**Hand-over after the visit: four-way warehouse rack shuttle**

The customer builds pallet racking and sells it from a catalogue to small and medium warehouses. He wants a battery vehicle that runs inside the rack, along the storage lanes and across them in the aisle. It drives under a pallet, lifts it and carries it away. He expects to sell 150 a year.

**Load and pace**
- 1,500 kg on a 1,200 x 1,000 mm pallet, long side across the lane. Loads are not always centred, yet the pallet must rise level.
- At least 1.1 m/s loaded, in both directions.
- Lifting, and changing direction, at most 4 s each.
- 48 V, to suit his chargers, with a 1,200 W travel drive.
- Two hours' work between charges. It docks end-on at a charging post, with nobody there.

**The rack, which is fixed**
- Lane rails: running surfaces 914 mm between centres, upright webs 1,000 mm apart. An 80 mm gap breaks the rails where an aisle rail crosses, and the webs stop short of the aisle.
- Aisle rails: 1,182 mm between centres, tops 10 mm below the lane rails, free inner edges 1,138 mm apart.
- Stored pallets stand 225 mm above the lane rails. A carried pallet must clear its ledges by 15 mm.
- The aisle leaves 1,400 mm between stored pallets.

**Use and safety**
- Dry and indoors, with dust and pallet splinters.
- Orders come by radio from the warehouse software. A fitter must also be able to drive it from the vehicle.
- An emergency stop to IEC 60947-5-1 must cut all motion. A raised load stays up if power fails.
- It is craned out for repair, so at most 450 kg.

He makes the top covers himself and needs seats for them. Processes and suppliers are open.

---

Directions: x across the lane, y along it, z up from the lane rails.

## What the rack and the load ask

**1. Load cases.** I allow 380 kg for the shuttle, so 1,880 kg or 18.4 kN rolls. Four aisle wheels carry 4.6 kN each. In the lane, an inner wheel whose outer neighbour hangs over a rail gap takes 402 / 742 of its side's 9.2 kN, or 5.0 kN. Each lift corner takes 1,500 x 9.81 / 4 = 3.7 kN when the load is centred.

**2. Height.** The lowered treads stand at 205 mm, 20 under a stored pallet. A 40 mm stroke brings them to 245, 20 above its ledges. Everything else must fit below the treads.

## Two sets of wheels, one of which moves

**3. The aisle wheels go down.** Eight plain lane wheels of 120 mm stay fixed to the side walls. Four flanged aisle wheels of 160 mm sit on a carrier that is pushed down 40 mm. The first 21 mm reach the aisle rail and the other 19 lift the frame. Moving the lane wheels instead would upset their chains: the short run from idler to wheel would grow from 107 to 134 mm between centres.

**4. Lane wheels in pairs.** The two wheels of a pair stand 125 mm apart, so one always bears while the other crosses the 80 mm gap. Of two 6205 ball bearings the outboard one would then take 5.0 x 44.5 / 35 = 6.4 kN, against a static rating of 7.8. A load 100 mm off centre both ways would make that about 9 kN, and a wheel under a centred load that scrubs sideways with 2.5 kN, half of what it carries, about 10.6 kN. So each lane wheel runs on two sealed 22205 roller bearings, which are 8 mm wider and stand 27 mm between centres in a 50 mm housing. With both at once the wheel carries 7.1 kN and scrubs with 3.5, and the outboard bearing takes (7.1 x 40.5 + 3.5 x 60) / 27 = 18.4 kN. The thrust counts about double, which makes 25 kN, against a static rating of about 44. Four side rollers measure 994 mm across, 3 mm from each web, and meet it before the wheels do.

**5. Aisle axles.** The wheel's load acts 55 mm outside the bearing's end of the axle's collar: 4,611 x 55 / (π x 30³ / 32) = 96 MPa. I choose 42CrMo4, tempered to 32 HRC, with ground fillets; its endurance limit there is estimated at 196 MPa. A load 100 mm off centre both ways puts 6.3 kN on one wheel, or 130 MPa, and a sideways scrub of half that makes 225. That is over the limit, so the axle's life must be worked out before release, or the axle made thicker. The bearing beside the wheel carries 4.6 x 159 / 91.5 = 8.0 kN, so it is a 22206 roller bearing. A 6206 sits inboard.

**6. Carrier.** Each wheel stands 116 mm outside its cylinder, and the side bars take that moment. Their waist is 15 x 47.5 mm, so that it passes between the chain runs: 4,611 x 116 / (15 x 47.5² / 6) = 95 MPa in S355, or about 130 under 6.3 kN. Eight acetal pads guide the carrier, with shims to set 0.2 mm of play.

## Lifting evenly in a low box

**7. Oil, not cams.** An eccentric with 20 mm throw would need 18.4 kN x 0.02 m = 370 N m for the track change. At half a turn in 3 s that means about 300:1 from a 3,000 rpm motor, twice over, with cross shafts through the battery bay. Eight equal cylinders, bore 40 and rod 25, fit in the corners instead.
- Pressure: 30 bar for the pallet. Track change needs 18,400 / 4 / 1,257 = 3.7 N/mm², or 37 bar, with the load centred.
- Speed: 4 l/min into four pistons gives 13 mm/s, so 3 s a stroke.

**8. Keeping level.** A four-way gear flow divider feeds each set of cylinders. A load 100 mm off centre both ways puts 3.7 x (1 + 100/340 + 100/264) = 6.2 kN on one corner, or 49 bar; the track change then needs 54. Each outlet relieves at 70 bar, so the corners come back into step at the stops. Counterbalance valves set to 80 bar hold the load.

**9. Two bars, not one deck.** A full deck would cover the battery and switchgear. Each bar is 116 x 12 mm with a 50 x 25 spine below. With 750 kg at its middle it sees 91 MPa there, and 95 just past the spine's end; a load 100 mm to its side makes that 125 and 131. Two 30 mm posts per bar take side loads. The rod heads float 1 mm each way, so the rods take none.

## One motor for both directions

**10. Travel.** Only one wheel set stands on its rails in travel, so one 1,200 W servo motor turns both. A second would need its own drive, brake and room. The gearbox gives 15:1 to the lane and 20:1 to the aisle, so both treads run at 1.25 m/s. With 2% rolling drag and 0.3 m/s²:

| | Needed | Rated | Peak |
|---|---|---|---|
| Lane, 60 mm radius | 56 N m | 46 | 135 |
| Aisle, 80 mm radius | 75 N m | 58 | 170 |

Steady running needs 22 and 30 N m; only starts use the peak.

**11. A chain to wheels that sink.** The layshaft lies at the left axle's mid-stroke height, 356.5 mm away. The drive chain swings 3.2° up and down, and its length is equal at both ends of travel. At the peak, 170 N m on a 38 mm pitch radius pulls 4.5 kN; 10B-1 chain breaks at about 22. Gearbox and layshaft slide together to take up wear.

## Power, control and what crosses the deck

**12. Electrics.** The battery holds 48 V x 36 Ah = 1.7 kWh. The stop button works a two-channel safety relay that drops the travel and pump contactors; the motor brake then closes by spring. A touch panel at the front gives hand control. The only stop button is at the rear, so the panel needs a second one. A radio client, distance sensors and a code reader serve automatic work. Rear contacts charge the battery.

**13. Cables and hoses.** Steel tubes of 6 mm feed the pistons, and hoses serve the rod sides. Looms run below the tread height, through grommets and over edge trims. A sheet guard keeps them off the drive chain.

## Making 150 a year

- **Frame, carrier, bars:** S355 plate, laser-cut and welded in jigs. Castings would need large patterns for 150 frames. Wheel seats and post bushes are bored, and axle seats milled, after welding, because weld shrinkage would spoil their line.
- **Axles, posts, housings, wheel cores, rods:** turned; axle journals, posts and rods are then ground. Axle blocks and barrels start as square bar.
- **Tyres:** TPU moulded on knurled rims with three grooves to key them.
- **Guide pads, chain shoes, tube clamps:** acetal plate, laser-cut, some then milled.
- **Panel, board shelf, chain guard:** bent sheet.
- **Bought:** motor, gearbox, chains, sprockets, bearings, power pack, valves, battery and controls.

## Assembly and service

1. Weld, machine and plate the frame; press in the post bushes and bore them in line.
2. Fit the lane wheels, then the cylinders from below.
3. Lower in the gear motor; fit shafts and lane chains.
4. Fit valves, switchgear and sensors.
5. Build both axle lines on the carrier, raise it from below, add pads and shims, close the aisle chains and fit the aisle wheels, chain guard and side rollers.
6. Fit the servo drive, power pack, dividers and tubes; fill and bleed.
7. Fit the bars and panel, and the battery late, from above.

Screws without lock nuts get thread locker. Battery and switchgear are reached from above. Cylinders and carrier come out downwards, so that work needs the crane. Four M12 eye threads lie under openings in the bars.

## Check against the brief

| Target | Verdict |
|---|---|
| 1,500 kg | to be tested; at a rail gap, with the load 100 mm off centre both ways and a wheel scrubbing sideways, a lane bearing takes 25 kN of its static 44; the aisle axles' life is open |
| Level lift, load off centre | to be tested |
| 1.1 m/s both ways | met, 1.25 m/s |
| 4 s a stroke | met, about 3 s |
| 48 V, 1,200 W | met |
| Two hours | to be tested; 80% of the charge gives 690 W for 2 h, and drag alone takes about 460 W at the treads of the loaded shuttle, or 580 W before the gearbox; other losses, starts, pump and controls come on top, so the buyer must say how much of the time it runs loaded |
| Unattended charging | to be tested at the post |
| Lane and aisle rails | to be tested; the gauges fit, but with 3 mm a side at the webs and at the aisle rails' inner edges it must stop within 3 mm before it changes track |
| 225 mm under pallets | met, 205 mm |
| 15 mm above the ledges | to be tested loaded; the stroke gives 20 mm, less what tyres and pallet give way |
| 1,400 mm aisle | met, 1,238 mm |
| Dust and splinters | to be tested; bearings are sealed, rods wiped |
| Radio and hand control | to be tested |
| Emergency stop | to be tested as a circuit; the button's mounting follows the standard, but the front one isn't in the model yet |
| Load stays up | to be tested for drift |
| 450 kg | to be tested by weighing; 380 kg allowed |
| Cover seats | open; four pads stand at 196 mm, but have no threads for covers, and looms between them reach 201 mm, so the buyer must give his covers' shape and fixing |

Still open:
- The tyres are keyed, not bonded, so their life is open. They need a running test at 7.1 kN, and bonding if they creep.
- Raised aisle flanges clear the aisle rails by 11 mm, so a carrier that sinks further would strike them. A poppet valve holds it up, but not if a hose beyond it bursts. Either the upper track switch must be shown to stop travel in time, or each cylinder needs its own valve.

design.py (build123d, millimetres) builds the pieces and their assembly, and ends with product, the parts list, where each made piece names the folder of its shop programs. Its other words: bodies: what moves as one, the first standing still; joins: how the copies of a body hold; joints: a tree, each at 0 in the pose drawn; flexible: thin and springy; stops: copies that meet at the end of a range; loops: pins that close a linkage; couples: gears, screws, belts and cables; rolls: how it runs on the floor; cables: drawn only; order: each copy with the way it comes from, and how far; show: about six seconds of the product at work; along: threaded on before the wire is fixed; carries: the load of its use; yearly: how many are made in a year; spec: the ratings, loads, sizes and flows of such a product; drives: what moves each axis; tools: tool points with their payload. Part 1 of 5:

FILE: design.py
import math
from collections import defaultdict, namedtuple
from itertools import accumulate

from build123d import *


# Frame
HALF_W, HALF_L, PLATE = 415, 550, 10
WALL_X, WALL_Y = HALF_W - PLATE, HALF_L - PLATE
KEEL_Z, RIB_Z, DECK_Z, TOP_Z = 18, 182, 186, 192
SHOULDER_X, BAR_NOTCH_X, CABLE_NOTCH_X, CABLE_NOTCH_Z, REAR_NOTCH_X = 343, 218, 183, 158, 108
INNER_RIB_Y, OUTER_RIB_Y = 283, 407
RIB_FACE_Y = OUTER_RIB_Y + PLATE // 2
CHIN_X, CHIN_Z = (246, 284), 28
ARCH_X, ARCH_Z = (292, 374), (118, 142)  # way for the carrier and the lane chain
PARTITION_X, PARTITION_T = 222, 8
BATTERY_WALL_Y, BATTERY_WALL_X = (-96, 174), -52
FLOOR_T, FLOOR_Y, FLOOR_END_X = 4, 360, 204  # narrow at its ends, so that the lift cylinders come out downward
GUSSET, GUSSET_T, GUSSET_HOLE = (58, 68), 6, (17, 25)
COVER_PAD, COVER_PAD_X, COVER_PAD_Y, COVER_PAD_PITCH = (48, 160, 10), 141, 476, (32, 138)
GUARD_D, LAY_GUARD_D, GUARD_WALL, GUARD_L, SPROCKET_WAY, LAYSHAFT_WAY = 40, 45, 2.5, 53, 67, 34
DUCT, DUCT_AT, HOSE_WAY, HOSE_WAY_AT = (40, 90), (192, 95), 30, (200, 148)
PORT_WAY, PORT_WAY_Z, NOTCH_Z, TRUNK_NOTCH, MIDDLE_NOTCH, TUBE_NOTCH = (224, 28), 146, 150, (-218, -168), (-93, 100), (130, 184)
WINDOW, WINDOWS, LEAD_WAY, LEAD_WAY_AT = (70, 70, 15), [(-30, 95), (-145, 70), (100, 95)], 16, (71, 168)

# Lane wheels
LANE_D, LANE_W, LANE_Z, LANE_GAP = 120, 60, 60, 12
DRIVEN_Y, FREE_Y, TYRE_T = 340, 465, 6
SHAFT_D, LANE_BEARING = 25, (25, 52, 23)  # sealed 22205
HOUSING_PILOT, HOUSING_FLANGE, HOUSING_D, HOUSING_L, HOUSING_PCD = 62, (98, 8), 64, 40, 80
LANE_HUB, LANE_HOLLOW, END_WASHER = (44, 66), 92, (38, 6)
KEY_W, KEY_H, KEY_SEAT, HUB_SEAT = 8, 7, 4, 3.3  # DIN 6885
SLIDE_FIT, JOURNAL_PRESS, RELIEF, END_PLAY = 0.05, 0.01, 0.05, 0.3  # journals k5; the 22205s and the 6206 push into J7 seats, against shoulders
SHORT_KEY, MID_KEY, LONG_KEY, AXLE_KEY = 18, 40, 50, 90
CLIP = {25: (23.9, 1.2, 1.3), 30: (28.6, 1.5, 1.6)}  # DIN 471 groove, ring and groove widths
ROLLER_X, ROLLER_Y, ROLLER, ROLLER_Z, ANGLE, ANGLE_Z = 462, 240, (70, 20), 16, (60, 6, 50), 40  # 10 proud of the wheels

# Aisle wheels and their carrier
AISLE_D, AISLE_W, AISLE_X, AISLE_Z = 160, 50, 355, 91
FLANGE_D, FLANGE_T, AISLE_Y = 180, 10, 556
DISH_D, DISH, RIM_D, RIM_STEP = 128, 10, 136, 3
PULLER_PCD, PIN_PCD, NUT = 90, 118, (44, 8)
LEFT_PHASE, RIGHT_PHASE = 61, 29
AXLE_D, AISLE_BEARING, WHEEL_BEARING_W, COLLAR_D = 30, (30, 62, 16), 25, 38  # 6206 inboard, sealed 22206 beside the wheel
BEARING_CORNER = 1  # of all three bearings, and the fillet at the aisle axle's collar
ROLLER_SEAT = AISLE_BEARING[1] - 0.01  # K7: the 22206 takes the knocks of the rail gaps and the flange
BLOCK, BLOCK_Y, BLOCK_BORE, BLOCK_BOLTS, DOWEL = (75, 80, 112), 424, 46, (54, 80), (8, 20)
SEAT_Z = AISLE_Z - BLOCK[1] // 2
FOOT_T, FOOT_X, FOOT_L, SEAT_STOCK, WEB_Y, WEB_H = 15, 222, 118, 1, 518.5, 70
FOOT_TOP = SEAT_Z + SEAT_STOCK
FOOT_Z = FOOT_TOP - FOOT_T  # 16 above the lane rails that the aisle crosses
SIDE_BAR_X, SIDE_BAR_T, SIDE_BAR_Z = 297, 15, (40, 114)
WAIST_Z, WAIST_Y, WAIST_RUN, WAIST_R = 66.5, (370, 413), (90, 11), (100, 25)  # the side bars pass between the runs of each chain
WELD_BEVEL = 6  # on both sides of a side bar where it stands on a foot
SHOE_Y, SHOE_T, SHOE_EDGE, SHOE_SCREW_Y = (320, 400), 4, 1.5, (330, 355)
GUIDE_PAD, PAD_LAND, PAD_RELIEF, PAD_BOSS, PAD_PITCH, LEAD_IN = (24, 10), 26, 2, (56, 84), 14, 30
END_PAD_AT, SIDE_PAD_AT, WEB_LAND = (205, 67), (520, 77), 32
SHIMS = {"Thick shim": 1.5, "Thin shim": 0.5, "Fine shim": 0.3}  # stacked in steps of 0.1 to leave 0.2 between pad and carrier
AXLE_SHOULDER_Y, AXLE_END_Y, COUPLING = 395, 301, (40, 106)
LONG_SHAFT_L = 2 * (AXLE_END_Y - 2)

# Travel drive: ISO 606 chains, each with an even number of links
Chain = namedtuple("Chain", "pitch roller inside outside plate tooth")
Sprocket = namedtuple("Sprocket", "chain teeth hub")
CHAIN_08B, CHAIN_10B = Chain(12.7, 8.5, 7.8, 14.6, 11.8, 7.2), Chain(15.875, 10.1, 9.7, 16.7, 14.7, 9.1)
AISLE_HUB = (45, 45)
LANE_SPROCKET, SHAFT_SPROCKET, IDLER = Sprocket(CHAIN_08B, 15, (40, 20)), Sprocket(CHAIN_08B, 15, (45, 28)), Sprocket(CHAIN_08B, 15, None)
AISLE_SPROCKET, CROSS_SPROCKET = Sprocket(CHAIN_10B, 15, AISLE_HUB), Sprocket(CHAIN_08B, 18, AISLE_HUB)
CROSS_Y, CROSS_Z, LAY_X, LAY_Z = -170, 140, 1.5, 71
WRAP_IDLER, IDLER_AT, IDLER_SLOT_END = (-251, 120), (-102, 108), (-113, 93)  # 141 degrees of wrap on the half shaft; the slot takes up two links
CARRYING_IDLER, TENSION_IDLER, TENSION_SLOT = (215, 98), (145, 142), (102, 145)  # takes up two links of the cross chain
BEAM_Y, BEAM_T, BEAM_Z, RISER = 372, 8, (80, 114), (44, 160)
HALF_SHAFT_X, LAYSHAFT_Y = (35, 450), (197, 460)
GEARBOX_X, GEARBOX_Y, GEARBOX_TOP = (-170, 80), (-250, -104), 180
GEARBOX_FEET = [(x, y) for x in (-150, 60) for y in (-232, -122)]
MOTOR_AT, MOTOR, MOTOR_PCD, MOTOR_SHAFT = (-115, 90), (100, 200), 115, (19, 40)
BEARING_BOLTS = 99
TAKE_UP, TAKE_UP_LEFT = 12, 10  # gearbox and layshaft slide along x to take up 2% of the drive chain
SLOT_SHIFT = TAKE_UP_LEFT - TAKE_UP / 2
TAKE_UP_PLATE, TAKE_UP_BOLTS, JACK_LUG, JACK_LUG_X, JACK_L = (206, 66), (160, 40), 30, -115, 70
CHAIN_GUARD_X, CHAIN_GUARD_Z, CHAIN_GUARD_LIP, GUARD_POST, GUARD_POST_X = (-215, 62), (20, 135), 24.5, (8, 25, 8), (-192, -70)
HOOD_X, HOOD_Z, HOOD_L = (-28, 39), (45, 99.5), 50  # clears the sprocket's hub over the whole take-up

# Cylinders and bars
STROKE, BORE, ROD_D = 40, 40, 25
BARREL, BARREL_BASE, TIE_PITCH, PORTS_Z, PORT_RELIEF = (60, 90), 9, 44, (11, 76), (42, 3)
GLAND, ROD_OUT = (76, 10), 15
ELBOW_REACH, ELBOW_RISE, TUBE_NUT, TUBE_SEAT = 23, 21, 12, 11.5  # DIN 2353 fittings for 6 mm tube
CYLINDER_L = BARREL[1] + GLAND[1]
ROD_HEAD, ROD_NECK, CROWN_R, SOCKET = (23, 3.7), 14, 300, (25, 4)  # the head floats 1 each way in its socket
KEEPER, KEEPER_SCREWS = (26, 64, 4), 38
TRACK_AT, BAR_X = (256, 475), 277
LIFT_AT, POST_Y = (264, 340), 238
BRIDGE_W, BRIDGE_T, BRIDGE_SCREWS, BRIDGE_SCREW_Z = 74, 20, 48, 170
EYE_BOSS = (35, 18)  # seat for the collar of a DIN 580 M12 eye
LIFT_PLATE_W, LIFT_PLATE_Z, DIRT_SLOT = 82, 167, (28, 84)
POST_SHELF, POST_SHELF_Z = (63, 70, 15), (92, 144)
BAR_W, BAR_L, BAR_T, BAR_Z, BAR_CLIP = 116, 1100, 12, 190, (28, 37)
BAR_BOLTS, EYE_HOLE, ROD_HOLE, TREAD_SCREWS = (68, 76), 42, 22, [(30, 528), (30, -528), (49, 0)]
TREAD_T, LUG, LUG_CELL, LUG_PAIR = 2, (17, 2, 1), 19, 10
HEAD_PLATE, SPINE = (90, 98, 12), (50, 536, 25)
POST, POST_PLAY, POST_CHROME, POST_PRESS = (30, 142), 0.08, 0.015, 0.04  # the play is what the chrome leaves
BUSH, BUSH_PRESS, GREASE_GROOVE = (36, 15, 42, 3), 0.05, (0.5, 3)

# Hydraulics
TUBE_D, TUBE_WALL, TUBE_BEND, TUBE_Z, LOW_TUBE_Z = 6, 1, 12, 187, 173
GOOSENECK = (422, 201.5)  # a track tube rises from here, so that it runs straight into its elbow for twice the nut's height
STRIP_X, STRIP_TUBES, TIE_Y, TIE_W = -195, (-16, -8, 8, 16), (-150, -20, 110), 4.8
CLAMP_Y, TWIN_X, TWIN_TUBES = 250, 121, (-8, 8)
CLAMP_H, CLAMP_T, CLAMP_END, CLAMP_GAP, CLAMP_LUG = 8, 12, 5.5, 0.4, (14, 5)
CLAMP_Z, LUG_REACH = TUBE_Z - CLAMP_H, PARTITION_X + STRIP_X
TWIN_Y = LUG_REACH + PLATE / 2 - INNER_RIB_Y
TUBE_CLIP, HOSE_TIES, HOSE_RUN = (11, 9, 1), [(-120, 129), (10, 129)], (7, 5)
DIVIDER_AT, DIVIDER_PORT, DIVIDER_ROWS, DIVIDER_TOP, PUMP_Y = (96, 331), 36, 24, 124, 229
VALVE_BLOCK, VALVE_Z, VALVE_SHELF_T, HOSE_END_L = (224, 96, 53), 106, 6, 34
FACE_PORT_X, SIDE_PORT_Y, SIDE_PORT_Z = (16, 60, 96), (432, 460, 488), (120, 148)
HOLDING_VALVE_AT, CARTRIDGE = (478, 133), (20, 1.5, 14, 35)  # thread, pitch, its length, and the cavity's depth

# Panel and electrics
PANEL, PANEL_Z, SHEET_T, SHEET_R = (252, 152, 66), 102, 2, 2
SCREEN, SCREEN_X, SCREEN_Z = (152, 88), -35, 104
SCREEN_POSTS, SCREEN_BOLTS, SCREEN_FOOT_T = (152, 76), (152, 120), 3
BUTTON_X, BUTTON_Z, BUTTON_D = (89, 109), (134, 112, 90), 16
USB_X, USB_Z, USB, USB_SCREWS = 97, (167, 152), (16, 8), 29
BRACKET_FOOT, BRACKET_LEG, BRACKET_H, BRACKET_T = 46, 28, 160, 3
BRACKET_BOLTS, BRACKET_SIDE, BRACKET_SIDE_Y = (141, 142), (-57, -19, 19, 57), 17
DEVICE_X, PLUG_AT, SOCKET_AT = 160, (46, 102), (596, 44)
SENSOR, SENSOR_Z, SENSOR_X, SIDE_SENSOR, PALLET_SENSOR_Y = (18, 58, 35), 107, (-254, 239), (-321, 157), (-53, 160)
AISLE_SENSOR = (30, 70)
SENSOR_PLUG, SENSOR_PLUG_Z = (14, 16), 27
SENSOR_KNOB, LOW_PLUG_Z = (12, 5), 11
SENSOR_FOOT, SENSOR_LEG = [(-16, -20), (-16, 20)], [(-10, 22), (10, 22)]
GEARBOX_COVER_X, GEARBOX_COVER_L, GEARBOX_COVER_Z, COVER_LEG_X, COVER_WINDOW = (-89, 126), 156, 199, (-89, -29), (22, -195, 60, 70)
APRON_X, APRON_Z, APRON_HOLE = 111, (125, 177), (31, 170)
LID_X, LID_WINDOWS, LID_TAB = (-32, 208), [(46, 2, 72, 128), (129, 7, 32, 72)], (95, 216, 90, 128)
BATTERY, BATTERY_AT, BATTERY_LUG, BATTERY_LUG_X = (240, 254, 158), (88, 39), (24, 3), (45, 185)
TERMINAL_X, TERMINAL_Y, TERMINAL_WELL = (40, 54, 70, 84), 148, 12
LUG_Z = KEEL_Z + BATTERY[2] - BATTERY_LUG[1]
SHELF_Z, SHELF_X, BOARD, BOARD_AT, SWITCH_AT, RADIO_AT = 150, -38, (110, 80), (-115, 112), (-62, 10), (192, 122)
RAIL_Y, RAIL_Z, RAIL_L, RAIL_SCREWS, RAIL_SHELF = -466, 112, 388, (-150, 0, 150), (392, 100, 4)
MODULE_H, MODULE_STEP, MODULE_DEPTH, CONTROLLER, CONTROLLER_X, PLUG_L = 84, 48, 70, (120, 52), -127, 12
DRIVE_AT, CONVERTER_AT = (127, -332), (-133, -332)
STROKE_SWITCH_Z, TRACK_SWITCH, STROKE_SWITCH_L = (54, 79), (150, (88, 116)), 45
SPINE_Z, SPINE_BUNDLE, SPINE_TIES = 193.5, (36, 10.5), [(-5, 320), (-5, 360)]
STOP_AT, STOP_PLATE, STOP_SCREWS, STOP_WAY = (-145, 152), (70, 50, 3), 54, 38
LID_SCREWS = [(0, BATTERY_WALL_Y[0]), (90, BATTERY_WALL_Y[0]), (110, BATTERY_WALL_Y[1]), (155, BATTERY_WALL_Y[1])]
SHELF_SCREW_Z, SHELF_SCREW_Y, SHELF_SCREW_X = 168, (-50, 40), -44
SHELF_SCREWS = [(y, SHELF_SCREW_Z) for y in SHELF_SCREW_Y]
LOOM_TIES, LID_FEET = [(-161, -70), (-161, 58)], [(-15, -20), (-15, 110), (170, 20)]
COVER_SCREWS, COVER_PROPS, PROP = [(-76, 135), (-42, 135)], [(-60, -140), (65, -140), (65, -220)], (6, 8.7, 18)
CLINCH = {3: (4.2, 6.3, 1.5), 4: (5.4, 7.9, 2)}  # hole, body and height of self-clinching nuts

COARSE = {3: 0.5, 4: 0.7, 5: 0.8, 6: 1, 8: 1.25, 10: 1.5, 12: 1.75}
SIDES = (-1, 1)
CORNERS = [(sx, sy) for sy in SIDES for sx in SIDES]
X, Y, Z = Vector(1, 0, 0), Vector(0, 1, 0), Vector(0, 0, 1)
FROM_BASE = (Align.CENTER, Align.CENTER, Align.MIN)
Drilled = namedtuple("Drilled", "at along d depth pitch blind sink reamed", defaults=(0, False, 0, False))


# ---- Features

def grid(across, along, at=(0, 0)):
    """The corners of a rectangle; a side of 0 leaves a pair."""
    return sorted({(at[0] + sx * across / 2, at[1] + sy * along / 2) for sx, sy in CORNERS})


def ring(pcd, count, start=0):
    return [(pcd / 2 * math.cos(a), pcd / 2 * math.sin(a)) for a in (math.radians(start + k * 360 / count) for k in range(count))]


def both(points):
    """The points and their mirror images across x = 0."""
    return [*points, *((-p[0], *p[1:]) for p in reversed(points))]


def moved(points, at):
    return [(x + at[0], y + at[1]) for x, y in points]


def through(points, d, t, top=None, sink=0, reamed=False):
    return [Drilled((*p, t if top is None else top), (0, 0, -1), d, t, sink=sink, reamed=reamed) for p in points]


def tapped(points, d, t, top=None, pitch=0):
    return [Drilled((*p, t if top is None else top), (0, 0, -1), d, t, pitch or COARSE[d]) for p in points]


def blind(points, along, d, depth):
    return [Drilled(p, along, d, depth, COARSE[d], True) for p in points]


def pilot(hole):
    """The drill that goes before a tap or a reamer, and how far it runs on in a blind hole."""
    return (hole.d - 0.2, 0.5) if hole.reamed else (round(hole.d - hole.pitch + 0.001, 1), 3 * hole.pitch)


def drill(holes):
    """Cuts the holes; threads are plain, at the major diameter, and a blind one ends in its drill's point."""
    tools = []
    for h in holes:
        r = h.d / 2
        mouth = [(h.sink / 2, 0), (r, h.sink / 2 - r)] if h.sink else [(r, 0)]
        floor = [(0, h.depth)]
        if h.blind:
            core, deep = pilot(h)[0] / 2, h.depth + pilot(h)[1]
            floor = [(core, h.depth), (core, deep), (0, deep + core / math.tan(math.radians(59)))]
        tools.append(Plane(h.at, z_dir=h.along).location * Solid.revolve(section([(0, 0), *mouth, (r, h.depth), *floor]), 360, Axis.Z))
    add(tools, mode=Mode.SUBTRACT)


def section(points):
    return Face(Wire.make_polygon([(r, 0, z) for r, z in points]))


def turn(points, mode=Mode.ADD):
    """Revolves a half section of (radius, z) about z."""
    revolve(section(points), Axis.Z, mode=mode)


def outline(points):
    """A flat face through the points; a third number rounds that corner."""
    face = Face(Wire.make_polygon([p[:2] for p in points]))
    for x, y, r in (p for p in points if len(p) == 3):
        face = face.fillet_2d(r, [face.vertices().sort_by_distance((x, y, 0))[0]])
    return face


def block(x, y, z, mode=Mode.ADD):
    """A box between two x, two y and two z."""
    with Locations((min(x), min(y), min(z))):
        Box(abs(x[1] - x[0]), abs(y[1] - y[0]), abs(z[1] - z[0]), align=Align.MIN, mode=mode)


def rod(d, start, end, mode=Mode.ADD):
    way = Vector(end) - Vector(start)
    add(Solid.make_cylinder(d / 2, way.length, Plane(start, z_dir=way)), mode=mode)


def hexagon(flats, z0, z1, mode=Mode.ADD, plane=Plane.XY):
    extrude(plane.offset(z0) * Face(Wire.make_polygon(ring(flats / math.cos(math.pi / 6), 6))), z1 - z0, mode=mode)


def flange(at, out, width, height, t=SHEET_T, r=SHEET_R, wider=0):
    """Bends a leg up from the sheet's edge at (x, y), facing out; height is taken from the sheet's underside."""
    edge = Plane(at, x_dir=out, z_dir=Z).location
    add(edge * Solid.revolve(Face(Wire.make_polygon([(0, y * width / 2, z) for y, z in ((-1, 0), (1, 0), (1, t), (-1, t))])), 90, Axis((0, 0, r + t), -Y)))
    add(edge * Solid.make_box(t, width + 2 * wider, height - r - t, Plane((r, -width / 2 - wider, r + t))))


def bores(points, d, z0, z1):
    """Bored seats with a lead-in at z1."""
    seat = Solid.revolve(section([(0, z0), (d / 2, z0), (d / 2, z1 - 0.5), (d / 2 + 0.5, z1), (0, z1)]), 360, Axis.Z)
    add([Pos(*p) * seat for p in points], mode=Mode.SUBTRACT)


def slot(start, end, width):
    """The face that a bolt sweeps as it moves from start to end."""
    way = (Vector(end) - Vector(start)).normalized()
    a, b, aside, beyond = Vector(start), Vector(end), Z.cross(way) * width / 2, way * width / 2
    return Face(Wire([Edge.make_line(a - aside, b - aside), Edge.make_three_point_arc(b - aside, b + beyond, b + aside),
                      Edge.make_line(b + aside, a + aside), Edge.make_three_point_arc(a + aside, a - beyond, a - aside)]))


def keyseats(seats):
    """Cuts round-ended keyseats (shaft diameter, middle, length) into the +x side of a shaft along z."""
    for d, z, length in seats:
        with BuildSketch(Plane((d / 2 - KEY_SEAT, 0, z), x_dir=Z, z_dir=X)) as seat:
            SlotOverall(length, KEY_W)
        extrude(seat.sketch, KEY_H, dir=X, mode=Mode.SUBTRACT)


def keyway(d, z0, z1):
    block((0, d / 2 + HUB_SEAT), (-KEY_W / 2, KEY_W / 2), (z0, z1), Mode.SUBTRACT)


def clip_groove(d, z):
    """The DIN 471 groove that lies just below z."""
    root, _, width = CLIP[d]
    return root / 2, z - width, z


def groove(root, z0, z1, to=50):
    turn([(root, z0), (to, z0), (to, z1), (root, z1)], Mode.SUBTRACT)


# ---- Welded frame

LANE_YS = (-FREE_Y, -DRIVEN_Y, DRIVEN_Y, FREE_Y)
HOUSING_BOLTS = ring(HOUSING_PCD, 4, 45)
ANGLE_BOLTS = [(-13, 38), (13, 38)]
PAD_SCREWS = grid(0, PAD_PITCH, (0, sum(PAD_BOSS) / 2))
SIDE_WALL_HOLES = [
    *through(both(moved(PAD_SCREWS, SIDE_PAD_AT)), 5.5, PLATE), *through([WRAP_IDLER], 12.5, PLATE),
    *tapped([(y + u, LANE_Z + v) for y in LANE_YS for u, v in HOUSING_BOLTS], 6, PLATE),
    *tapped(grid(BEARING_BOLTS, 0, (CROSS_Y, CROSS_Z)), 10, PLATE),
    *tapped([(s * ROLLER_Y + u, ANGLE_Z + v) for s in SIDES for u, v in ANGLE_BOLTS], 8, PLATE),
    *tapped([(y - u, z + v) for y, z in (SIDE_SENSOR, AISLE_SENSOR, *((y, SIDE_SENSOR[1]) for y in PALLET_SENSOR_Y)) for u, v in SENSOR_FOOT], 4, PLATE)]


HOUSING_SEATS = [(y, LANE_Z) for y in LANE_YS]


def make_side_wall():
    with BuildPart() as wall:
        with BuildSketch():
            with Locations((0, (KEEL_Z + TOP_Z) / 2)):
                Rectangle(2 * HALF_L, TOP_Z - KEEL_Z)
            with Locations(*HOUSING_SEATS):
                Circle(HOUSING_PILOT / 2, mode=Mode.SUBTRACT)  # bored in the welded frame, all eight on one level
            with Locations((CROSS_Y, CROSS_Z)):
                Circle(SPROCKET_WAY / 2, mode=Mode.SUBTRACT)
            add(slot(IDLER_AT, IDLER_SLOT_END, 13), mode=Mode.SUBTRACT)
            with Locations(LEAD_WAY_AT):
                Circle(LEAD_WAY / 2, mode=Mode.SUBTRACT)
        extrude(amount=PLATE)
        drill(SIDE_WALL_HOLES)
    return wall.part


def pad_taps():
    return blind([(x, DECK_Z, PLATE / 2) for s in SIDES for x, _ in grid(COVER_PAD_PITCH[0], 0, (s * COVER_PAD_X, 0))], (0, -1, 0), 4, 8)


BRIDGE_BOLTS = both(grid(BRIDGE_SCREWS, 0, (TRACK_AT[0], BRIDGE_SCREW_Z)))
PANEL_BOLTS = both(grid(0, BRACKET_BOLTS[1], (BRACKET_BOLTS[0], PANEL_Z)))
RELAY_BOLTS = [(-DEVICE_X, PANEL_Z + z) for z in (-22, -10, 10, 22)]
SOUNDER_BOLTS = [(DEVICE_X, PANEL_Z + z) for z in (-22, 10)]
READER_BOLTS = grid(12, 0, (DEVICE_X, PANEL_Z + 62))
CHARGER_BOLTS = grid(120, 0, (0, LAY_Z))
END_WALL_HOLES = [*through(BRIDGE_BOLTS, 9, PLATE, sink=18), *pad_taps(), *through(both(moved(PAD_SCREWS, END_PAD_AT)), 5.5, PLATE),
                  *tapped([(x + u, SENSOR_Z + v) for x in SENSOR_X for u, v in SENSOR_FOOT], 4, PLATE)]
FRONT_WALL_HOLES = [*END_WALL_HOLES, *tapped(PANEL_BOLTS, 6, PLATE), *tapped(RELAY_BOLTS + SOUNDER_BOLTS + READER_BOLTS, 3, PLATE),
                    *tapped(grid(*SCREEN_BOLTS, (SCREEN_X, SCREEN_Z)), 4, PLATE),
                    *tapped([(-258, 167), (267, 155), (-176, 173), (-247, 40)], 5, PLATE)]
REAR_WALL_HOLES = [*END_WALL_HOLES, *tapped(CHARGER_BOLTS, 6, PLATE), *tapped([(-TRACK_SWITCH[0], z) for z in TRACK_SWITCH[1]], 12, PLATE, pitch=1),
                   *tapped(grid(STOP_SCREWS, 0, (-STOP_AT[0], STOP_AT[1])), 4, PLATE)]


def end_wall(middle, opening_at, opening, holes):
    half = COLLAR_D / 2 + 2
    edge = [(CHIN_X[0], KEEL_Z), (CHIN_X[1], CHIN_Z), (AISLE_X - half, CHIN_Z), (AISLE_X - half, AISLE_Z + half + 2, 18), (AISLE_X + half, AISLE_Z + half + 2, 18),
            (AISLE_X + half, CHIN_Z), (WALL_X, CHIN_Z), (WALL_X, TOP_Z), (SHOULDER_X, TOP_Z), (SHOULDER_X, RIB_Z, 3), *middle]
    with BuildPart() as wall:
        with BuildSketch():
            add(outline(both(edge)))
            with Locations(opening_at):
                Circle(opening / 2, mode=Mode.SUBTRACT)
        extrude(amount=PLATE)
        drill(holes)
    return wall.part


def make_front_wall():
    middle = [(BAR_NOTCH_X, RIB_Z), (BAR_NOTCH_X, CABLE_NOTCH_Z, 2), (CABLE_NOTCH_X, CABLE_NOTCH_Z, 2), (CABLE_NOTCH_X, DECK_Z)]
    return end_wall(middle, (LAY_X, LAY_Z), LAYSHAFT_WAY, FRONT_WALL_HOLES)


def make_rear_wall():
    middle = [(BAR_NOTCH_X, RIB_Z, 3), (BAR_NOTCH_X, DECK_Z), (REAR_NOTCH_X, DECK_Z), (REAR_NOTCH_X, CABLE_NOTCH_Z, 8)]
    return end_wall(middle, (-STOP_AT[0], STOP_AT[1]), STOP_WAY, REAR_WALL_HOLES)


RIB_EDGE = [(ARCH_X[0], KEEL_Z), (ARCH_X[0], ARCH_Z[0], 5), (ARCH_X[1], ARCH_Z[0]), (ARCH_X[1], ARCH_Z[1], 5), (WALL_X, ARCH_Z[1]),
            (WALL_X, TOP_Z), (SHOULDER_X, TOP_Z), (SHOULDER_X, RIB_Z, 3)]
LIFT_TUBE_X, TRACK_TUBE_X = (at[0] - BARREL[0] / 2 - ELBOW_REACH for at in (LIFT_AT, TRACK_AT))
GUARD_POSTS = [(x, LAY_Z) for x in GUARD_POST_X]
OUTER_RIB_HOLES = [*pad_taps(), *tapped(grid(*TAKE_UP_BOLTS, (LAY_X, LAY_Z)), 8, PLATE), *tapped(GUARD_POSTS, 5, PLATE),
                   *blind(both([(TRACK_TUBE_X + TUBE_CLIP[0], RIB_Z, PLATE / 2)]), (0, -1, 0), 4, 8)]
INNER_RIB_HOLES = [*through(COVER_SCREWS, 4.5, PLATE), *tapped(HOSE_TIES, 4, PLATE)]


def take_up_slots(points, width, way=1):
    return [slot((x + way * (TAKE_UP_LEFT - TAKE_UP), y), (x + way * TAKE_UP_LEFT, y), width) for x, y in points]


def make_outer_rib():
    x0, x1 = COVER_PAD_X - 27, COVER_PAD_X + 27
    with BuildPart() as rib:
        with BuildSketch():
            add(outline(both([*RIB_EDGE, (x1, RIB_Z), (x1, DECK_Z), (x0, DECK_Z), (x0, RIB_Z)])))
            add(take_up_slots([(LAY_X, LAY_Z)], LAYSHAFT_WAY), mode=Mode.SUBTRACT)
            with Locations(*both([HOSE_WAY_AT])):
                Circle(HOSE_WAY / 2, mode=Mode.SUBTRACT)
            with Locations((0, PORT_WAY_Z)):
                SlotOverall(*PORT_WAY, mode=Mode.SUBTRACT)
        extrude(amount=PLATE)
        drill(OUTER_RIB_HOLES)
    return rib.part


def notch(x0, x1):
    """A way for cables and tubes in a top edge that runs from right to left."""
    return [(x1, RIB_Z, 2), (x1, NOTCH_Z, 6), (x0, NOTCH_Z, 6), (x0, RIB_Z, 2)]


def make_inner_rib():
    with BuildPart() as rib:
        with BuildSketch():
            add(outline([*RIB_EDGE, *notch(*TUBE_NOTCH), *notch(*MIDDLE_NOTCH), *notch(*TRUNK_NOTCH), *both(RIB_EDGE)[len(RIB_EDGE):]]))
            with Locations((LAY_X + SLOT_SHIFT, LAY_Z)):
                Circle(LAY_GUARD_D / 2 + 0.2, mode=Mode.SUBTRACT)
            with Locations(*both([DUCT_AT])):
                SlotOverall(DUCT[1], DUCT[0], rotation=90, mode=Mode.SUBTRACT)
        extrude(amount=PLATE)
        drill(INNER_RIB_HOLES)
    return rib.part


PARTITION_HOLES = [*tapped([(POST_Y, z) for z in STROKE_SWITCH_Z], 12, PARTITION_T, pitch=1), *tapped(SHELF_SCREWS, 5, PARTITION_T)]


def make_partition():
    with BuildPart() as partition:
        with BuildSketch():
            with Locations((0, (KEEL_Z + RIB_Z) / 2)):
                Rectangle(2 * INNER_RIB_Y - PLATE, RIB_Z - KEEL_Z)
            with Locations((CROSS_Y, CROSS_Z)):
                Circle(GUARD_D / 2 + 0.2, mode=Mode.SUBTRACT)
            with Locations(*WINDOWS):
                RectangleRounded(*WINDOW, mode=Mode.SUBTRACT)
        extrude(amount=PARTITION_T)
        drill(PARTITION_HOLES)
    return partition.part


def bay_wall_holes(y):
    """For the lid and the battery's lugs in the top edge, and for the shelf in the face."""
    tops = [(x, RIB_Z) for x, at in LID_SCREWS if at == y] + [(x, LUG_Z) for x in BATTERY_LUG_X]
    return [*blind([(*p, PARTITION_T / 2) for p in tops], (0, -1, 0), 4, 8), *tapped([(SHELF_SCREW_X, SHELF_SCREW_Z)], 5, PARTITION_T)]


def lug_seats():
    return [Pos(x, LUG_Z + 10) * Face.make_rect(BATTERY_LUG[0] + 4, 20) for x in BATTERY_LUG_X]


def make_battery_wall():
    with BuildPart() as wall:
        with BuildSketch():
            add(outline([(BATTERY_WALL_X, KEEL_Z), (PARTITION_X, KEEL_Z), (PARTITION_X, RIB_Z), (BATTERY_WALL_X, RIB_Z)]))
            add(lug_seats(), mode=Mode.SUBTRACT)
        extrude(amount=PARTITION_T)
        drill(bay_wall_holes(BATTERY_WALL_Y[0]))
    return wall.part


def make_pump_wall():
    with BuildPart() as wall:
        with BuildSketch():
            add(outline([(-PARTITION_X, KEEL_Z), (PARTITION_X, KEEL_Z), (PARTITION_X, RIB_Z), *notch(-PARTITION_X, -100)[:2], (-PARTITION_X, NOTCH_Z)]))
            add(lug_seats(), mode=Mode.SUBTRACT)
            with Locations((-DUCT_AT[0], DUCT_AT[1])):
                SlotOverall(DUCT[1], DUCT[0], rotation=90, mode=Mode.SUBTRACT)
        extrude(amount=PARTITION_T)
        drill(bay_wall_holes(BATTERY_WALL_Y[1]))
    return wall.part


PUMP_FEET, DIVIDER_FEET, BOX_FEET = grid(0, 60), grid(110, 0), grid(110, 0)


FLOOR_BOLTS = {8: moved(PUMP_FEET, (0, PUMP_Y)),
               5: both(moved(DIVIDER_FEET, DIVIDER_AT)) + moved(BOX_FEET, DRIVE_AT) + moved(BOX_FEET, CONVERTER_AT)}


def make_floor():
    with BuildPart() as floor:
        with BuildSketch():
            RectangleRounded(2 * (PARTITION_X + PARTITION_T + 6), 2 * (INNER_RIB_Y + PLATE), 4)
            RectangleRounded(2 * FLOOR_END_X, 2 * FLOOR_Y, 6)
            add(take_up_slots(GEARBOX_FEET, 9), mode=Mode.SUBTRACT)
            for d, clear in ((8, 9), (5, 5.5)):
                with Locations(*FLOOR_BOLTS[d]):
                    Circle(clear / 2, mode=Mode.SUBTRACT)
        extrude(amount=FLOOR_T)
    return floor.part


GUSSET_HOLES = tapped([GUSSET_HOLE], 8, GUSSET_T)


def make_gusset():
    with BuildPart() as gusset:
        with BuildSketch():
            Polygon((0, 0), (GUSSET[0], 0), (GUSSET[0], 3), (3, GUSSET[1]), (0, GUSSET[1]), align=None)
        extrude(amount=GUSSET_T)
        drill(GUSSET_HOLES)
    return gusset.part


TIES = grid(TIE_PITCH, TIE_PITCH)
EYE_THREAD = tapped([(0, 0)], 12, EYE_BOSS[1])
BRIDGE_HOLES = [*tapped(TIES, 8, BRIDGE_T), *through([(0, 0)], 13, BRIDGE_T),
                *blind([(x, WALL_Y - TRACK_AT[1], BRIDGE_SCREW_Z - RIB_Z + BRIDGE_T) for x, _ in grid(BRIDGE_SCREWS, 0)], (0, -1, 0), 8, 14)]


def make_bridge():
    with BuildPart() as bridge:
        block((-BRIDGE_W / 2, BRIDGE_W / 2), (RIB_FACE_Y - TRACK_AT[1], WALL_Y - TRACK_AT[1]), (0, BRIDGE_T))
        drill(BRIDGE_HOLES)
    return bridge.part


def make_eye_boss():
    with BuildPart() as boss:
        Cylinder(EYE_BOSS[0] / 2, EYE_BOSS[1], align=FROM_BASE)
        drill(EYE_THREAD)
    return boss.part


LIFT_PLATE_HOLES = tapped(TIES, 8, PLATE)


def make_lift_plate():
    """Its slot runs past the gland at both ends, so that dirt falls through."""
    with BuildPart() as plate:
        with BuildSketch():
            with Locations((0, (OUTER_RIB_Y + INNER_RIB_Y) / 2 - LIFT_AT[1])):
                Rectangle(LIFT_PLATE_W, OUTER_RIB_Y - INNER_RIB_Y - PLATE)
            RectangleRounded(*DIRT_SLOT, 5, mode=Mode.SUBTRACT)
        extrude(amount=PLATE)
        drill(LIFT_PLATE_HOLES)
    return plate.part


def make_post_shelf():
    """The two shelves of a post are bored in line in the welded frame."""
    (wide, long, t), x, y = POST_SHELF, PARTITION_X + PARTITION_T - LIFT_AT[0], INNER_RIB_Y - PLATE / 2 - POST_Y
    with BuildPart() as shelf:
        with BuildSketch():
            add(outline([(x, y - long), (x + wide, y - long, 20), (x + wide, y), (x, y)]))
            Circle(BUSH[0] / 2, mode=Mode.SUBTRACT)
        extrude(amount=t)
    return shelf.part


RAIL_BOLTS = [(x, RAIL_Y) for x in RAIL_SCREWS]
RAIL_SHELF_HOLES = tapped(RAIL_BOLTS, 5, RAIL_SHELF[2])


def make_rail_shelf():
    wide, deep, t = RAIL_SHELF
    with BuildPart() as shelf:
        with BuildSketch():
            add(outline(both([(wide / 2, -RIB_FACE_Y - deep, 6), (wide / 2, -RIB_FACE_Y)])))
        extrude(amount=t)
        drill(RAIL_SHELF_HOLES)
    return shelf.part


VALVE_BOLTS = grid(44, 60, (0, RIB_FACE_Y + VALVE_BLOCK[1] / 2))
VALVE_SHELF_HOLES = tapped(VALVE_BOLTS, 6, VALVE_SHELF_T)


def make_valve_shelf():
    wide, deep, _ = VALVE_BLOCK
    with BuildPart() as shelf:
        with BuildSketch():
            add(outline(both([(wide / 2, RIB_FACE_Y), (wide / 4, RIB_FACE_Y + deep, 6)])))
        extrude(amount=VALVE_SHELF_T)
        drill(VALVE_SHELF_HOLES)
    return shelf.part


CLAMP_LUG_HOLES = tapped([(0, 0)], 4, CLAMP_LUG[1])


def make_clamp_lug():
    """It carries a tube clamp or a saddle; the window takes the saddle's tie."""
    tip, half = STRIP_TUBES[-1] + CLAMP_END, CLAMP_LUG[0] / 2
    with BuildPart() as lug:
        with BuildSketch():
            add(outline([(-LUG_REACH, -half), (tip, -half, 3), (tip, half, 3), (-LUG_REACH, half)]))
            with Locations((-tip, 0)):
                RectangleRounded(3.6, TIE_W + 1.2, 0.5, mode=Mode.SUBTRACT)
        extrude(amount=CLAMP_LUG[1])
        drill(CLAMP_LUG_HOLES)
    return lug.part


COVER_PAD_HOLES = through(grid(*COVER_PAD_PITCH), 4.5, COVER_PAD[2], sink=9)


def make_cover_pad():
    with BuildPart() as pad:
        with BuildSketch():
            RectangleRounded(*COVER_PAD[:2], 2)
        extrude(amount=COVER_PAD[2])
        drill(COVER_PAD_HOLES)
    return pad.part


# ---- Lane wheels: z runs outward from the side wall's outer face

PILOT_R = (HOUSING_PILOT - SLIDE_FIT) / 2
HOUSING_OUTSIDE = [(PILOT_R - 1, -PLATE), (PILOT_R, 1 - PLATE), (PILOT_R, 0), (HOUSING_FLANGE[0] / 2 - 0.5, 0), (HOUSING_FLANGE[0] / 2, 0.5),
                   (HOUSING_FLANGE[0] / 2, HOUSING_FLANGE[1] - 0.5), (HOUSING_FLANGE[0] / 2 - 0.5, HOUSING_FLANGE[1]), (HOUSING_D / 2, HOUSING_FLANGE[1]),
                   (HOUSING_D / 2, HOUSING_L - 1), (HOUSING_D / 2 - 1, HOUSING_L)]
HOUSING_HOLES = through(HOUSING_BOLTS, 6.6, HOUSING_FLANGE[1], sink=13.5)


def seats(inboard, outboard, bore, z0, z1):
    """The inside of a housing with a bearing seat (diameter, width) at each end, from z0 to z1."""
    (r0, a), (r1, b) = (inboard[0] / 2, z0 + inboard[1]), (outboard[0] / 2, z1 - outboard[1])
    return [(r0 + 0.5, z0), (r0, z0 + 0.5), (r0, a), (bore / 2, a), (bore / 2, b), (r1, b), (r1, z1 - 0.5), (r1 + 0.5, z1)]


def sleeve(outer, bore, z0, z1, edge=0.5):
    """Outside and inside of a plain sleeve with broken edges."""
    return [[(r - s * edge, z0), (r, z0 + edge), (r, z1 - edge), (r - s * edge, z1)] for r, s in ((outer / 2, 1), (bore / 2, -1))]


HOUSING_INSIDE = seats(LANE_BEARING[1:], LANE_BEARING[1:], 46, -PLATE, HOUSING_L)
LANE_SPACER_Z, AISLE_SPACER_Z = (LANE_BEARING[2] - PLATE, HOUSING_L - LANE_BEARING[2]), (AISLE_BEARING[2], BLOCK[2] - WHEEL_BEARING_W)
LANE_SPACER, AISLE_SPACER = sleeve(30, SHAFT_D + 0.2, *LANE_SPACER_Z), sleeve(37, AXLE_D + 0.2, *AISLE_SPACER_Z)


def make_spacer(outside, inside):
    """It lies between the inner rings, so that the second one is pressed home against it."""
    with BuildPart() as spacer:
        turn(outside + inside[::-1])
    return spacer.part


def make_lane_spacer():
    return make_spacer(*LANE_SPACER)


def make_aisle_spacer():
    return make_spacer(*AISLE_SPACER)


def relieved(journal, z0, z1):
    """The part of an axle's outline between two bearings, which the rings slide over."""
    return [(journal, z0), (journal - RELIEF, z0 + 1), (journal - RELIEF, z1 - 1), (journal, z1)]


def make_lane_housing():
    with BuildPart() as housing:
        turn(HOUSING_OUTSIDE + HOUSING_INSIDE[::-1])
        drill(HOUSING_HOLES)
    return housing.part


LANE_AXLE_END, LANE_JOURNAL = LANE_HUB[1] - 0.5, (SHAFT_D + JOURNAL_PRESS) / 2
LANE_KEY_Z, SPROCKET_KEY_Z = sum(LANE_HUB) / 2 - 0.5, -PLATE - LANE_SPROCKET.hub[1] / 2


def lane_axle(driven):
    """Outline, circlip groove and keyseats of a lane axle."""
    r, stop = (SHAFT_D - SLIDE_FIT) / 2, -PLATE - LANE_SPROCKET.hub[1] * driven - END_PLAY
    edge = [(r - 1, stop - 4), (r, stop - 3), (r, -PLATE), (LANE_JOURNAL, 1 - PLATE), *relieved(LANE_JOURNAL, *LANE_SPACER_Z), (LANE_JOURNAL, HOUSING_L),
            (15, HOUSING_L), (15, LANE_HUB[0]), (r, LANE_HUB[0]), (r, LANE_AXLE_END - 0.5), (r - 0.5, LANE_AXLE_END)]
    return edge, clip_groove(SHAFT_D, stop), [(SHAFT_D, z, SHORT_KEY) for z in (LANE_KEY_Z, SPROCKET_KEY_Z)[:1 + driven]]


LANE_AXLE_HOLES = blind([(0, 0, LANE_AXLE_END)], (0, 0, -1), 8, 16)


def make_lane_axle(driven):
    edge, clip, keys = lane_axle(driven)
    with BuildPart() as axle:
        turn([(0, edge[0][1]), *edge, (0, LANE_AXLE_END)])
        groove(*clip)
        keyseats(keys)
        drill(LANE_AXLE_HOLES)
    return axle.part


def make_driven_axle():
    return make_lane_axle(True)


def make_free_axle():
    return make_lane_axle(False)


LANE_FACE = LANE_GAP + LANE_W
LANE_CORE_INSIDE = [(LANE_HOLLOW / 2 + 1, LANE_GAP), (LANE_HOLLOW / 2, LANE_GAP + 1), (LANE_HOLLOW / 2, LANE_HUB[0]), (SHAFT_D / 2 + 0.5, LANE_HUB[0]),
                    (SHAFT_D / 2, LANE_HUB[0] + 0.5),
                    (SHAFT_D / 2, LANE_HUB[1]), (END_WASHER[0] / 2 + 1, LANE_HUB[1]), (END_WASHER[0] / 2 + 1, LANE_FACE - 0.5), (END_WASHER[0] / 2 + 1.5, LANE_FACE)]
LANE_CORE_OUTSIDE = [(LANE_D / 2 - TYRE_T, LANE_GAP), (LANE_D / 2 - TYRE_T, LANE_FACE)]


def rim_grooves(d, z0, z1):
    """Three grooves 4 wide and 1.5 deep in a knurled rim key the tyre to it."""
    return [(d / 2 - TYRE_T - 1.5, z - 2, z + 2) for z in (z0 + (z1 - z0) * k / 4 for k in (1, 2, 3))]


LANE_RIM_GROOVES = rim_grooves(LANE_D, LANE_GAP, LANE_FACE)


def make_lane_core():
    with BuildPart() as core:
        turn(LANE_CORE_OUTSIDE + LANE_CORE_INSIDE[::-1])
        for cut in LANE_RIM_GROOVES:
            groove(*cut, to=LANE_D)
        keyway(SHAFT_D, *LANE_HUB)
    return core.part


def tyre(d, z0, z1, edge):
    r, rim = d / 2, d / 2 - TYRE_T
    ribs = [p for root, a, b in rim_grooves(d, z0, z1)[::-1] for p in ((rim, b), (root, b), (root, a), (rim, a))]
    with BuildPart() as band:
        with BuildSketch(Plane.XZ):
            add(outline([(rim, z0), (r, z0, edge) if z0 == LANE_GAP else (r, z0), (r, z1, edge), (rim, z1), *ribs]))
        revolve(axis=Axis.Z)
    return band.part


def make_lane_tyre():
    return tyre(LANE_D, LANE_GAP, LANE_FACE, 2)


END_WASHER_OUTSIDE = [(END_WASHER[0] / 2, 0), (END_WASHER[0] / 2, END_WASHER[1] - 1), (END_WASHER[0] / 2 - 1, END_WASHER[1])]
END_WASHER_HOLES = through([(0, 0)], 9, END_WASHER[1], sink=18)


def make_end_washer():
    with BuildPart() as washer:
        turn([(0, 0), *END_WASHER_OUTSIDE, (0, END_WASHER[1])])
        drill(END_WASHER_HOLES)
    return washer.part


ANGLE_HOLES = [Drilled((ROLLER_X - HALF_W, ANGLE[1], 0), (0, -1, 0), 12.5, ANGLE[1]), *(Drilled((ANGLE[1], v, u), (-1, 0, 0), 9, ANGLE[1]) for u, v in ANGLE_BOLTS)]


def make_roller_bracket():
    leg, t, length = ANGLE
    with BuildPart() as bracket:
        with BuildSketch():
            Polygon((0, 0), (leg, 0), (leg, t), (t, t), (t, leg), (0, leg), align=None)
        extrude(amount=length / 2, both=True)
        drill(ANGLE_HOLES)
    return bracket.part


# ---- Aisle wheels: z runs outward from the axle block's inner end

WHEEL_Z = AISLE_Y - BLOCK_Y
WHEEL_FACE = WHEEL_Z + FLANGE_T + AISLE_W
NUT_Z = WHEEL_FACE - DISH
AISLE_CORE_OUTSIDE = [(FLANGE_D / 2 - 1, WHEEL_Z), (FLANGE_D / 2, WHEEL_Z + 1), (FLANGE_D / 2, WHEEL_Z + FLANGE_T - 3), (AISLE_D / 2 + 1, WHEEL_Z + FLANGE_T),
                      (AISLE_D / 2 - TYRE_T, WHEEL_Z + FLANGE_T), (AISLE_D / 2 - TYRE_T, WHEEL_FACE)]
AISLE_CORE_INSIDE = [(AXLE_D / 2 + 1, WHEEL_Z), (AXLE_D / 2, WHEEL_Z + 1), (AXLE_D / 2, NUT_Z), (DISH_D / 2 - 2, NUT_Z), (DISH_D / 2, NUT_Z + 2),
                     (DISH_D / 2, WHEEL_FACE - RIM_STEP),
                     (RIM_D / 2, WHEEL_FACE - RIM_STEP), (RIM_D / 2, WHEEL_FACE - 1), (RIM_D / 2 + 1, WHEEL_FACE)]
AISLE_CORE_HOLES = [*blind([(*p, NUT_Z) for p in ring(PULLER_PCD, 4)], (0, 0, -1), 10, 16), *blind([(*p, NUT_Z) for p in ring(PIN_PCD, 4, -20)], (0, 0, -1), 4, 6)]


AISLE_RIM_GROOVES = rim_grooves(AISLE_D, WHEEL_Z + FLANGE_T, WHEEL_FACE)


def make_aisle_core():
    with BuildPart() as core:
        turn(AISLE_CORE_OUTSIDE + AISLE_CORE_INSIDE[::-1])
        for cut in AISLE_RIM_GROOVES:
            groove(*cut, to=AISLE_D)
        keyway(AXLE_D, WHEEL_Z, NUT_Z)
        drill(AISLE_CORE_HOLES)
    return core.part


def make_aisle_tyre():
    return tyre(AISLE_D, WHEEL_Z + FLANGE_T, WHEEL_FACE, 2)


AXLE_TAIL, AXLE_SHOULDER, AXLE_TIP = AXLE_END_Y - BLOCK_Y, AXLE_SHOULDER_Y - BLOCK_Y, WHEEL_FACE + 2
TAIL_R, AISLE_JOURNAL, WHEEL_SEAT_R = (SHAFT_D - SLIDE_FIT) / 2, (AXLE_D + JOURNAL_PRESS) / 2, (AXLE_D - SLIDE_FIT) / 2

AISLE_AXLE_EDGE = [(TAIL_R - 1, AXLE_TAIL), (TAIL_R, AXLE_TAIL + 1), (TAIL_R, AXLE_SHOULDER), (AISLE_JOURNAL - 0.5, AXLE_SHOULDER),
                   (AISLE_JOURNAL, AXLE_SHOULDER + 0.5), *relieved(AISLE_JOURNAL, *AISLE_SPACER_Z), (AISLE_JOURNAL, BLOCK[2], BEARING_CORNER),
                   (COLLAR_D / 2, BLOCK[2]), (COLLAR_D / 2, WHEEL_Z), (WHEEL_SEAT_R, WHEEL_Z, BEARING_CORNER), (WHEEL_SEAT_R, AXLE_TIP - 1),
                   (WHEEL_SEAT_R - 1, AXLE_TIP)]
AISLE_AXLE_KEYS = [(SHAFT_D, AXLE_TAIL + 2.5 + AXLE_KEY / 2, AXLE_KEY), (AXLE_D, WHEEL_Z + 23, MID_KEY)]
THREAD_RELIEF = (AXLE_D / 2 - 1.2, NUT_Z - 4, NUT_Z - 1)


def make_aisle_axle():
    """Tempered to 32 HRC; the wheel bends it most at the collar, whose fillets are ground with the seats."""
    with BuildPart() as axle:
        with BuildSketch(Plane.XZ):
            add(outline([(0, AXLE_TAIL), *AISLE_AXLE_EDGE, (0, AXLE_TIP)]))
        revolve(axis=Axis.Z)
        groove(*clip_groove(AXLE_D, -END_PLAY))
        groove(*THREAD_RELIEF)
        keyseats(AISLE_AXLE_KEYS)
    return axle.part


BLOCK_FOOT_BOLTS, BLOCK_DOWELS = (grid(BLOCK_BOLTS[0], along, (0, TRACK_AT[1] - BLOCK_Y)) for along in (BLOCK_BOLTS[1], 0))
BLOCK_HOLES = [*blind([(x, -BLOCK[1] / 2, z) for x, z in BLOCK_FOOT_BOLTS], (0, 1, 0), 8, 13),
               *(Drilled((x, -BLOCK[1] / 2, z), (0, 1, 0), DOWEL[0], DOWEL[1] / 2 + 2, blind=True, sink=9, reamed=True) for x, z in BLOCK_DOWELS)]


def make_axle_block():
    """Its outer flank slides on a guide pad."""
    with BuildPart() as housing:
        Box(*BLOCK, align=FROM_BASE)
        turn([(0, 0), *seats(AISLE_BEARING[1:], (ROLLER_SEAT, WHEEL_BEARING_W), BLOCK_BORE, 0, BLOCK[2]), (0, BLOCK[2])], Mode.SUBTRACT)
        drill(BLOCK_HOLES)
    return housing.part


COUPLING_HOLES = [Drilled((0, COUPLING[0] / 2, z), (0, -1, 0), 6, (COUPLING[0] - SHAFT_D) / 2 + 1, 1) for z in (25, COUPLING[1] - 25)]
COUPLING_OUTSIDE, COUPLING_INSIDE = sleeve(COUPLING[0], SHAFT_D, 0, COUPLING[1])


def make_coupling():
    with BuildPart() as coupling:
        turn(COUPLING_OUTSIDE + COUPLING_INSIDE[::-1])
        keyway(SHAFT_D, 0, COUPLING[1])
        drill(COUPLING_HOLES)
    return coupling.part


LANE_CHAIN_X = WALL_X - LANE_SPROCKET.hub[1] + CHAIN_08B.tooth / 2
DRIVE_CHAIN_Y, CROSS_CHAIN_Y = CHAIN_10B.tooth / 2 - AXLE_SHOULDER_Y, AXLE_SHOULDER_Y - CHAIN_08B.tooth / 2
LONG_SHAFT = (0, LONG_SHAFT_L), [(SHAFT_D, z, LONG_KEY) for z in (LONG_KEY / 2 + 2.5, LONG_SHAFT_L - LONG_KEY / 2 - 2.5)]
HALF_SHAFT = HALF_SHAFT_X, [(SHAFT_D, z, MID_KEY) for z in (HALF_SHAFT_X[0] + 24, LANE_CHAIN_X + (CHAIN_08B.tooth - SHAFT_SPROCKET.hub[1]) / 2)]
LAYSHAFT = LAYSHAFT_Y, [(SHAFT_D, z, LONG_KEY) for z in (LAYSHAFT_Y[0] + 28, AXLE_SHOULDER_Y - AISLE_HUB[1] / 2)]


def shaft_edge(ends):
    return sleeve(SHAFT_D - SLIDE_FIT, 0, *ends, 0.4)[0]


def shaft(ends, keys):
    with BuildPart() as bar:
        turn([(0, ends[0]), *shaft_edge(ends), (0, ends[1])])
        keyseats(keys)
    return bar.part


def make_long_shaft():
    return shaft(*LONG_SHAFT)


def make_half_shaft():
    return shaft(*HALF_SHAFT)


def make_layshaft():
    return shaft(*LAYSHAFT)


def guard(d):
    """It keeps the looms off a shaft."""
    with BuildPart() as tube:
        Cylinder(d / 2, GUARD_L, align=FROM_BASE)
        Cylinder(d / 2 - GUARD_WALL, GUARD_L, align=FROM_BASE, mode=Mode.SUBTRACT)
    return tube.part


def make_shaft_guard():
    return guard(GUARD_D)


def make_layshaft_guard():
    return guard(LAY_GUARD_D)


CHAIN_GUARD_Y = PLATE / 2 - OUTER_RIB_Y + GUARD_POST[1] + SHEET_T


def make_chain_guard():
    """It stands between the drive chain and the leads, and its lip covers the upper run; it lifts off over the sprocket's hub."""
    (x0, x1), (z0, z1), (a, b) = CHAIN_GUARD_X, CHAIN_GUARD_Z, HOOD_X
    top, hub_top = z1 - SHEET_T - SHEET_R, HOOD_Z[1] - SHEET_T
    with BuildPart() as shield:
        with BuildSketch():
            add(outline([(x0, z0, 5), (a + SHEET_T, z0, 5), (a + SHEET_T, hub_top, SHEET_R), (b - SHEET_T, hub_top, SHEET_R), (b - SHEET_T, z0, 5),
                         (x1, z0, 5), (x1, top), (x0, top)]))
            with Locations(*GUARD_POSTS):
                Circle(2.75, mode=Mode.SUBTRACT)
        extrude(amount=SHEET_T)
        flange(((x0 + x1) / 2, top), Y, x1 - x0, CHAIN_GUARD_LIP)
    return shield.part


def make_hub_hood():
    """Welded to the chain guard, it covers hub and shaft as far as the layshaft guard. Drawn face down."""
    flat = HOOD_X[1] - HOOD_X[0] - 2 * (SHEET_T + SHEET_R)
    with BuildPart() as hood:
        Box(flat, HOOD_L, SHEET_T, align=FROM_BASE)
        for s in SIDES:
            flange((s * flat / 2, 0), X * s, HOOD_L, HOOD_Z[1] - HOOD_Z[0])
    return hood.part


TAKE_UP_HOLES = tapped(grid(BEARING_BOLTS, 0), 10, PLATE)


def make_take_up_plate():
    """It carries the layshaft's bearing; a jack screw pushes it along the rib, and four bolts clamp it."""
    with BuildPart() as plate:
        with BuildSketch():
            RectangleRounded(*TAKE_UP_PLATE, 5)
            Circle(LAYSHAFT_WAY / 2, mode=Mode.SUBTRACT)
            add(take_up_slots(grid(*TAKE_UP_BOLTS), 9, -1), mode=Mode.SUBTRACT)
        extrude(amount=PLATE)
        drill(TAKE_UP_HOLES)
    return plate.part


JACK_OUT = PLATE + 7.5
JACK_LUG_HOLES = tapped([(JACK_OUT, 0)], 10, PLATE)


def make_jack_lug():
    with BuildPart() as lug:
        with BuildSketch():
            add(outline([(0, -JACK_LUG / 2), (JACK_LUG, -JACK_LUG / 2, 5), (JACK_LUG, JACK_LUG / 2, 5), (0, JACK_LUG / 2)]))
        extrude(amount=PLATE)
        drill(JACK_LUG_HOLES)
    return lug.part


# ---- Carrier of the aisle wheels

KEEPER_BOLTS = grid(0, KEEPER_SCREWS)
FOOT_BOLTS, FOOT_DOWELS = (grid(BLOCK_BOLTS[0], along, (AISLE_X, 0)) for along in (BLOCK_BOLTS[1], 0))
FOOT_END_X, BLOCK_SEAT_X, KEEPER_SEAT = AISLE_X + BLOCK[0] / 2, AISLE_X - BLOCK[0] / 2 - 1.5, (KEEPER[0] + 6, KEEPER[1] + 6, 6)
FOOT_SEAT, COUNTERBORE = FOOT_T - SEAT_STOCK, (14, 8.5)
FOOT_HOLES = [*through(FOOT_DOWELS, DOWEL[0], FOOT_SEAT, reamed=True), *(Drilled((*p, 0), (0, 0, 1), 9, FOOT_SEAT) for p in FOOT_BOLTS),
              *(Drilled((TRACK_AT[0], y, 0), (0, 0, 1), 5.5, FOOT_SEAT, sink=11.4) for _, y in KEEPER_BOLTS)]


def make_carrier_foot():
    """The seats and holes of all four feet are cut in one setting of the welded carrier, so that the axles lie in line."""
    with BuildPart() as foot:
        with BuildSketch():
            add(outline([(FOOT_X, -FOOT_L / 2, 6), (FOOT_END_X, -FOOT_L / 2, 3), (FOOT_END_X, FOOT_L / 2, 3), (FOOT_X, FOOT_L / 2, 6)]))
        extrude(amount=FOOT_T)
        block((BLOCK_SEAT_X, FOOT_END_X), (-FOOT_L / 2, FOOT_L / 2), (FOOT_SEAT, FOOT_T), Mode.SUBTRACT)
        with BuildSketch(Plane((TRACK_AT[0], 0, FOOT_SEAT))):
            RectangleRounded(*KEEPER_SEAT)
        extrude(amount=SEAT_STOCK, mode=Mode.SUBTRACT)
        bores([(TRACK_AT[0], 0)], SOCKET[0], FOOT_SEAT - SOCKET[1], FOOT_SEAT)
        for p in FOOT_BOLTS:
            rod(COUNTERBORE[0], (*p, 0), (*p, COUNTERBORE[1]), Mode.SUBTRACT)
        drill(FOOT_HOLES)
    return foot.part


SIDE_BAR_HOLES = blind(both([(y, SIDE_BAR_Z[1], SIDE_BAR_T / 2) for y in SHOE_SCREW_Y]), (0, -1, 0), 4, 10)


def make_side_bar_blank():
    """Its lower edge sweeps up over the chains, and comes down bluntly on each foot, so that the weld goes round its end."""
    (near, far), (inward, outward), (sweep_r, heel_r) = WAIST_Y, WAIST_RUN, WAIST_R
    edge = [(near - inward, SIDE_BAR_Z[0], sweep_r), (near, WAIST_Z, sweep_r), (far, WAIST_Z, heel_r), (far + outward, FOOT_TOP),
            (WEB_Y, FOOT_TOP), (WEB_Y, SIDE_BAR_Z[1])]
    with BuildPart() as blank:
        with BuildSketch():
            add(outline(both(edge)))
        extrude(amount=SIDE_BAR_T)
    return blank.part


def make_side_bar():
    """Two bevels at each foot let the weld go right through."""
    blank = make_side_bar_blank()
    with BuildPart() as bar:
        add(blank)
        for s in SIDES:
            with BuildSketch(Plane.YZ.offset(s * WAIST_Y[1])):
                with Locations((FOOT_TOP, 0), (FOOT_TOP, SIDE_BAR_T)):
                    RegularPolygon(WELD_BEVEL, 4)
            extrude(amount=s * (WEB_Y - WAIST_Y[1]), mode=Mode.SUBTRACT)
        drill(SIDE_BAR_HOLES)
    return bar.part
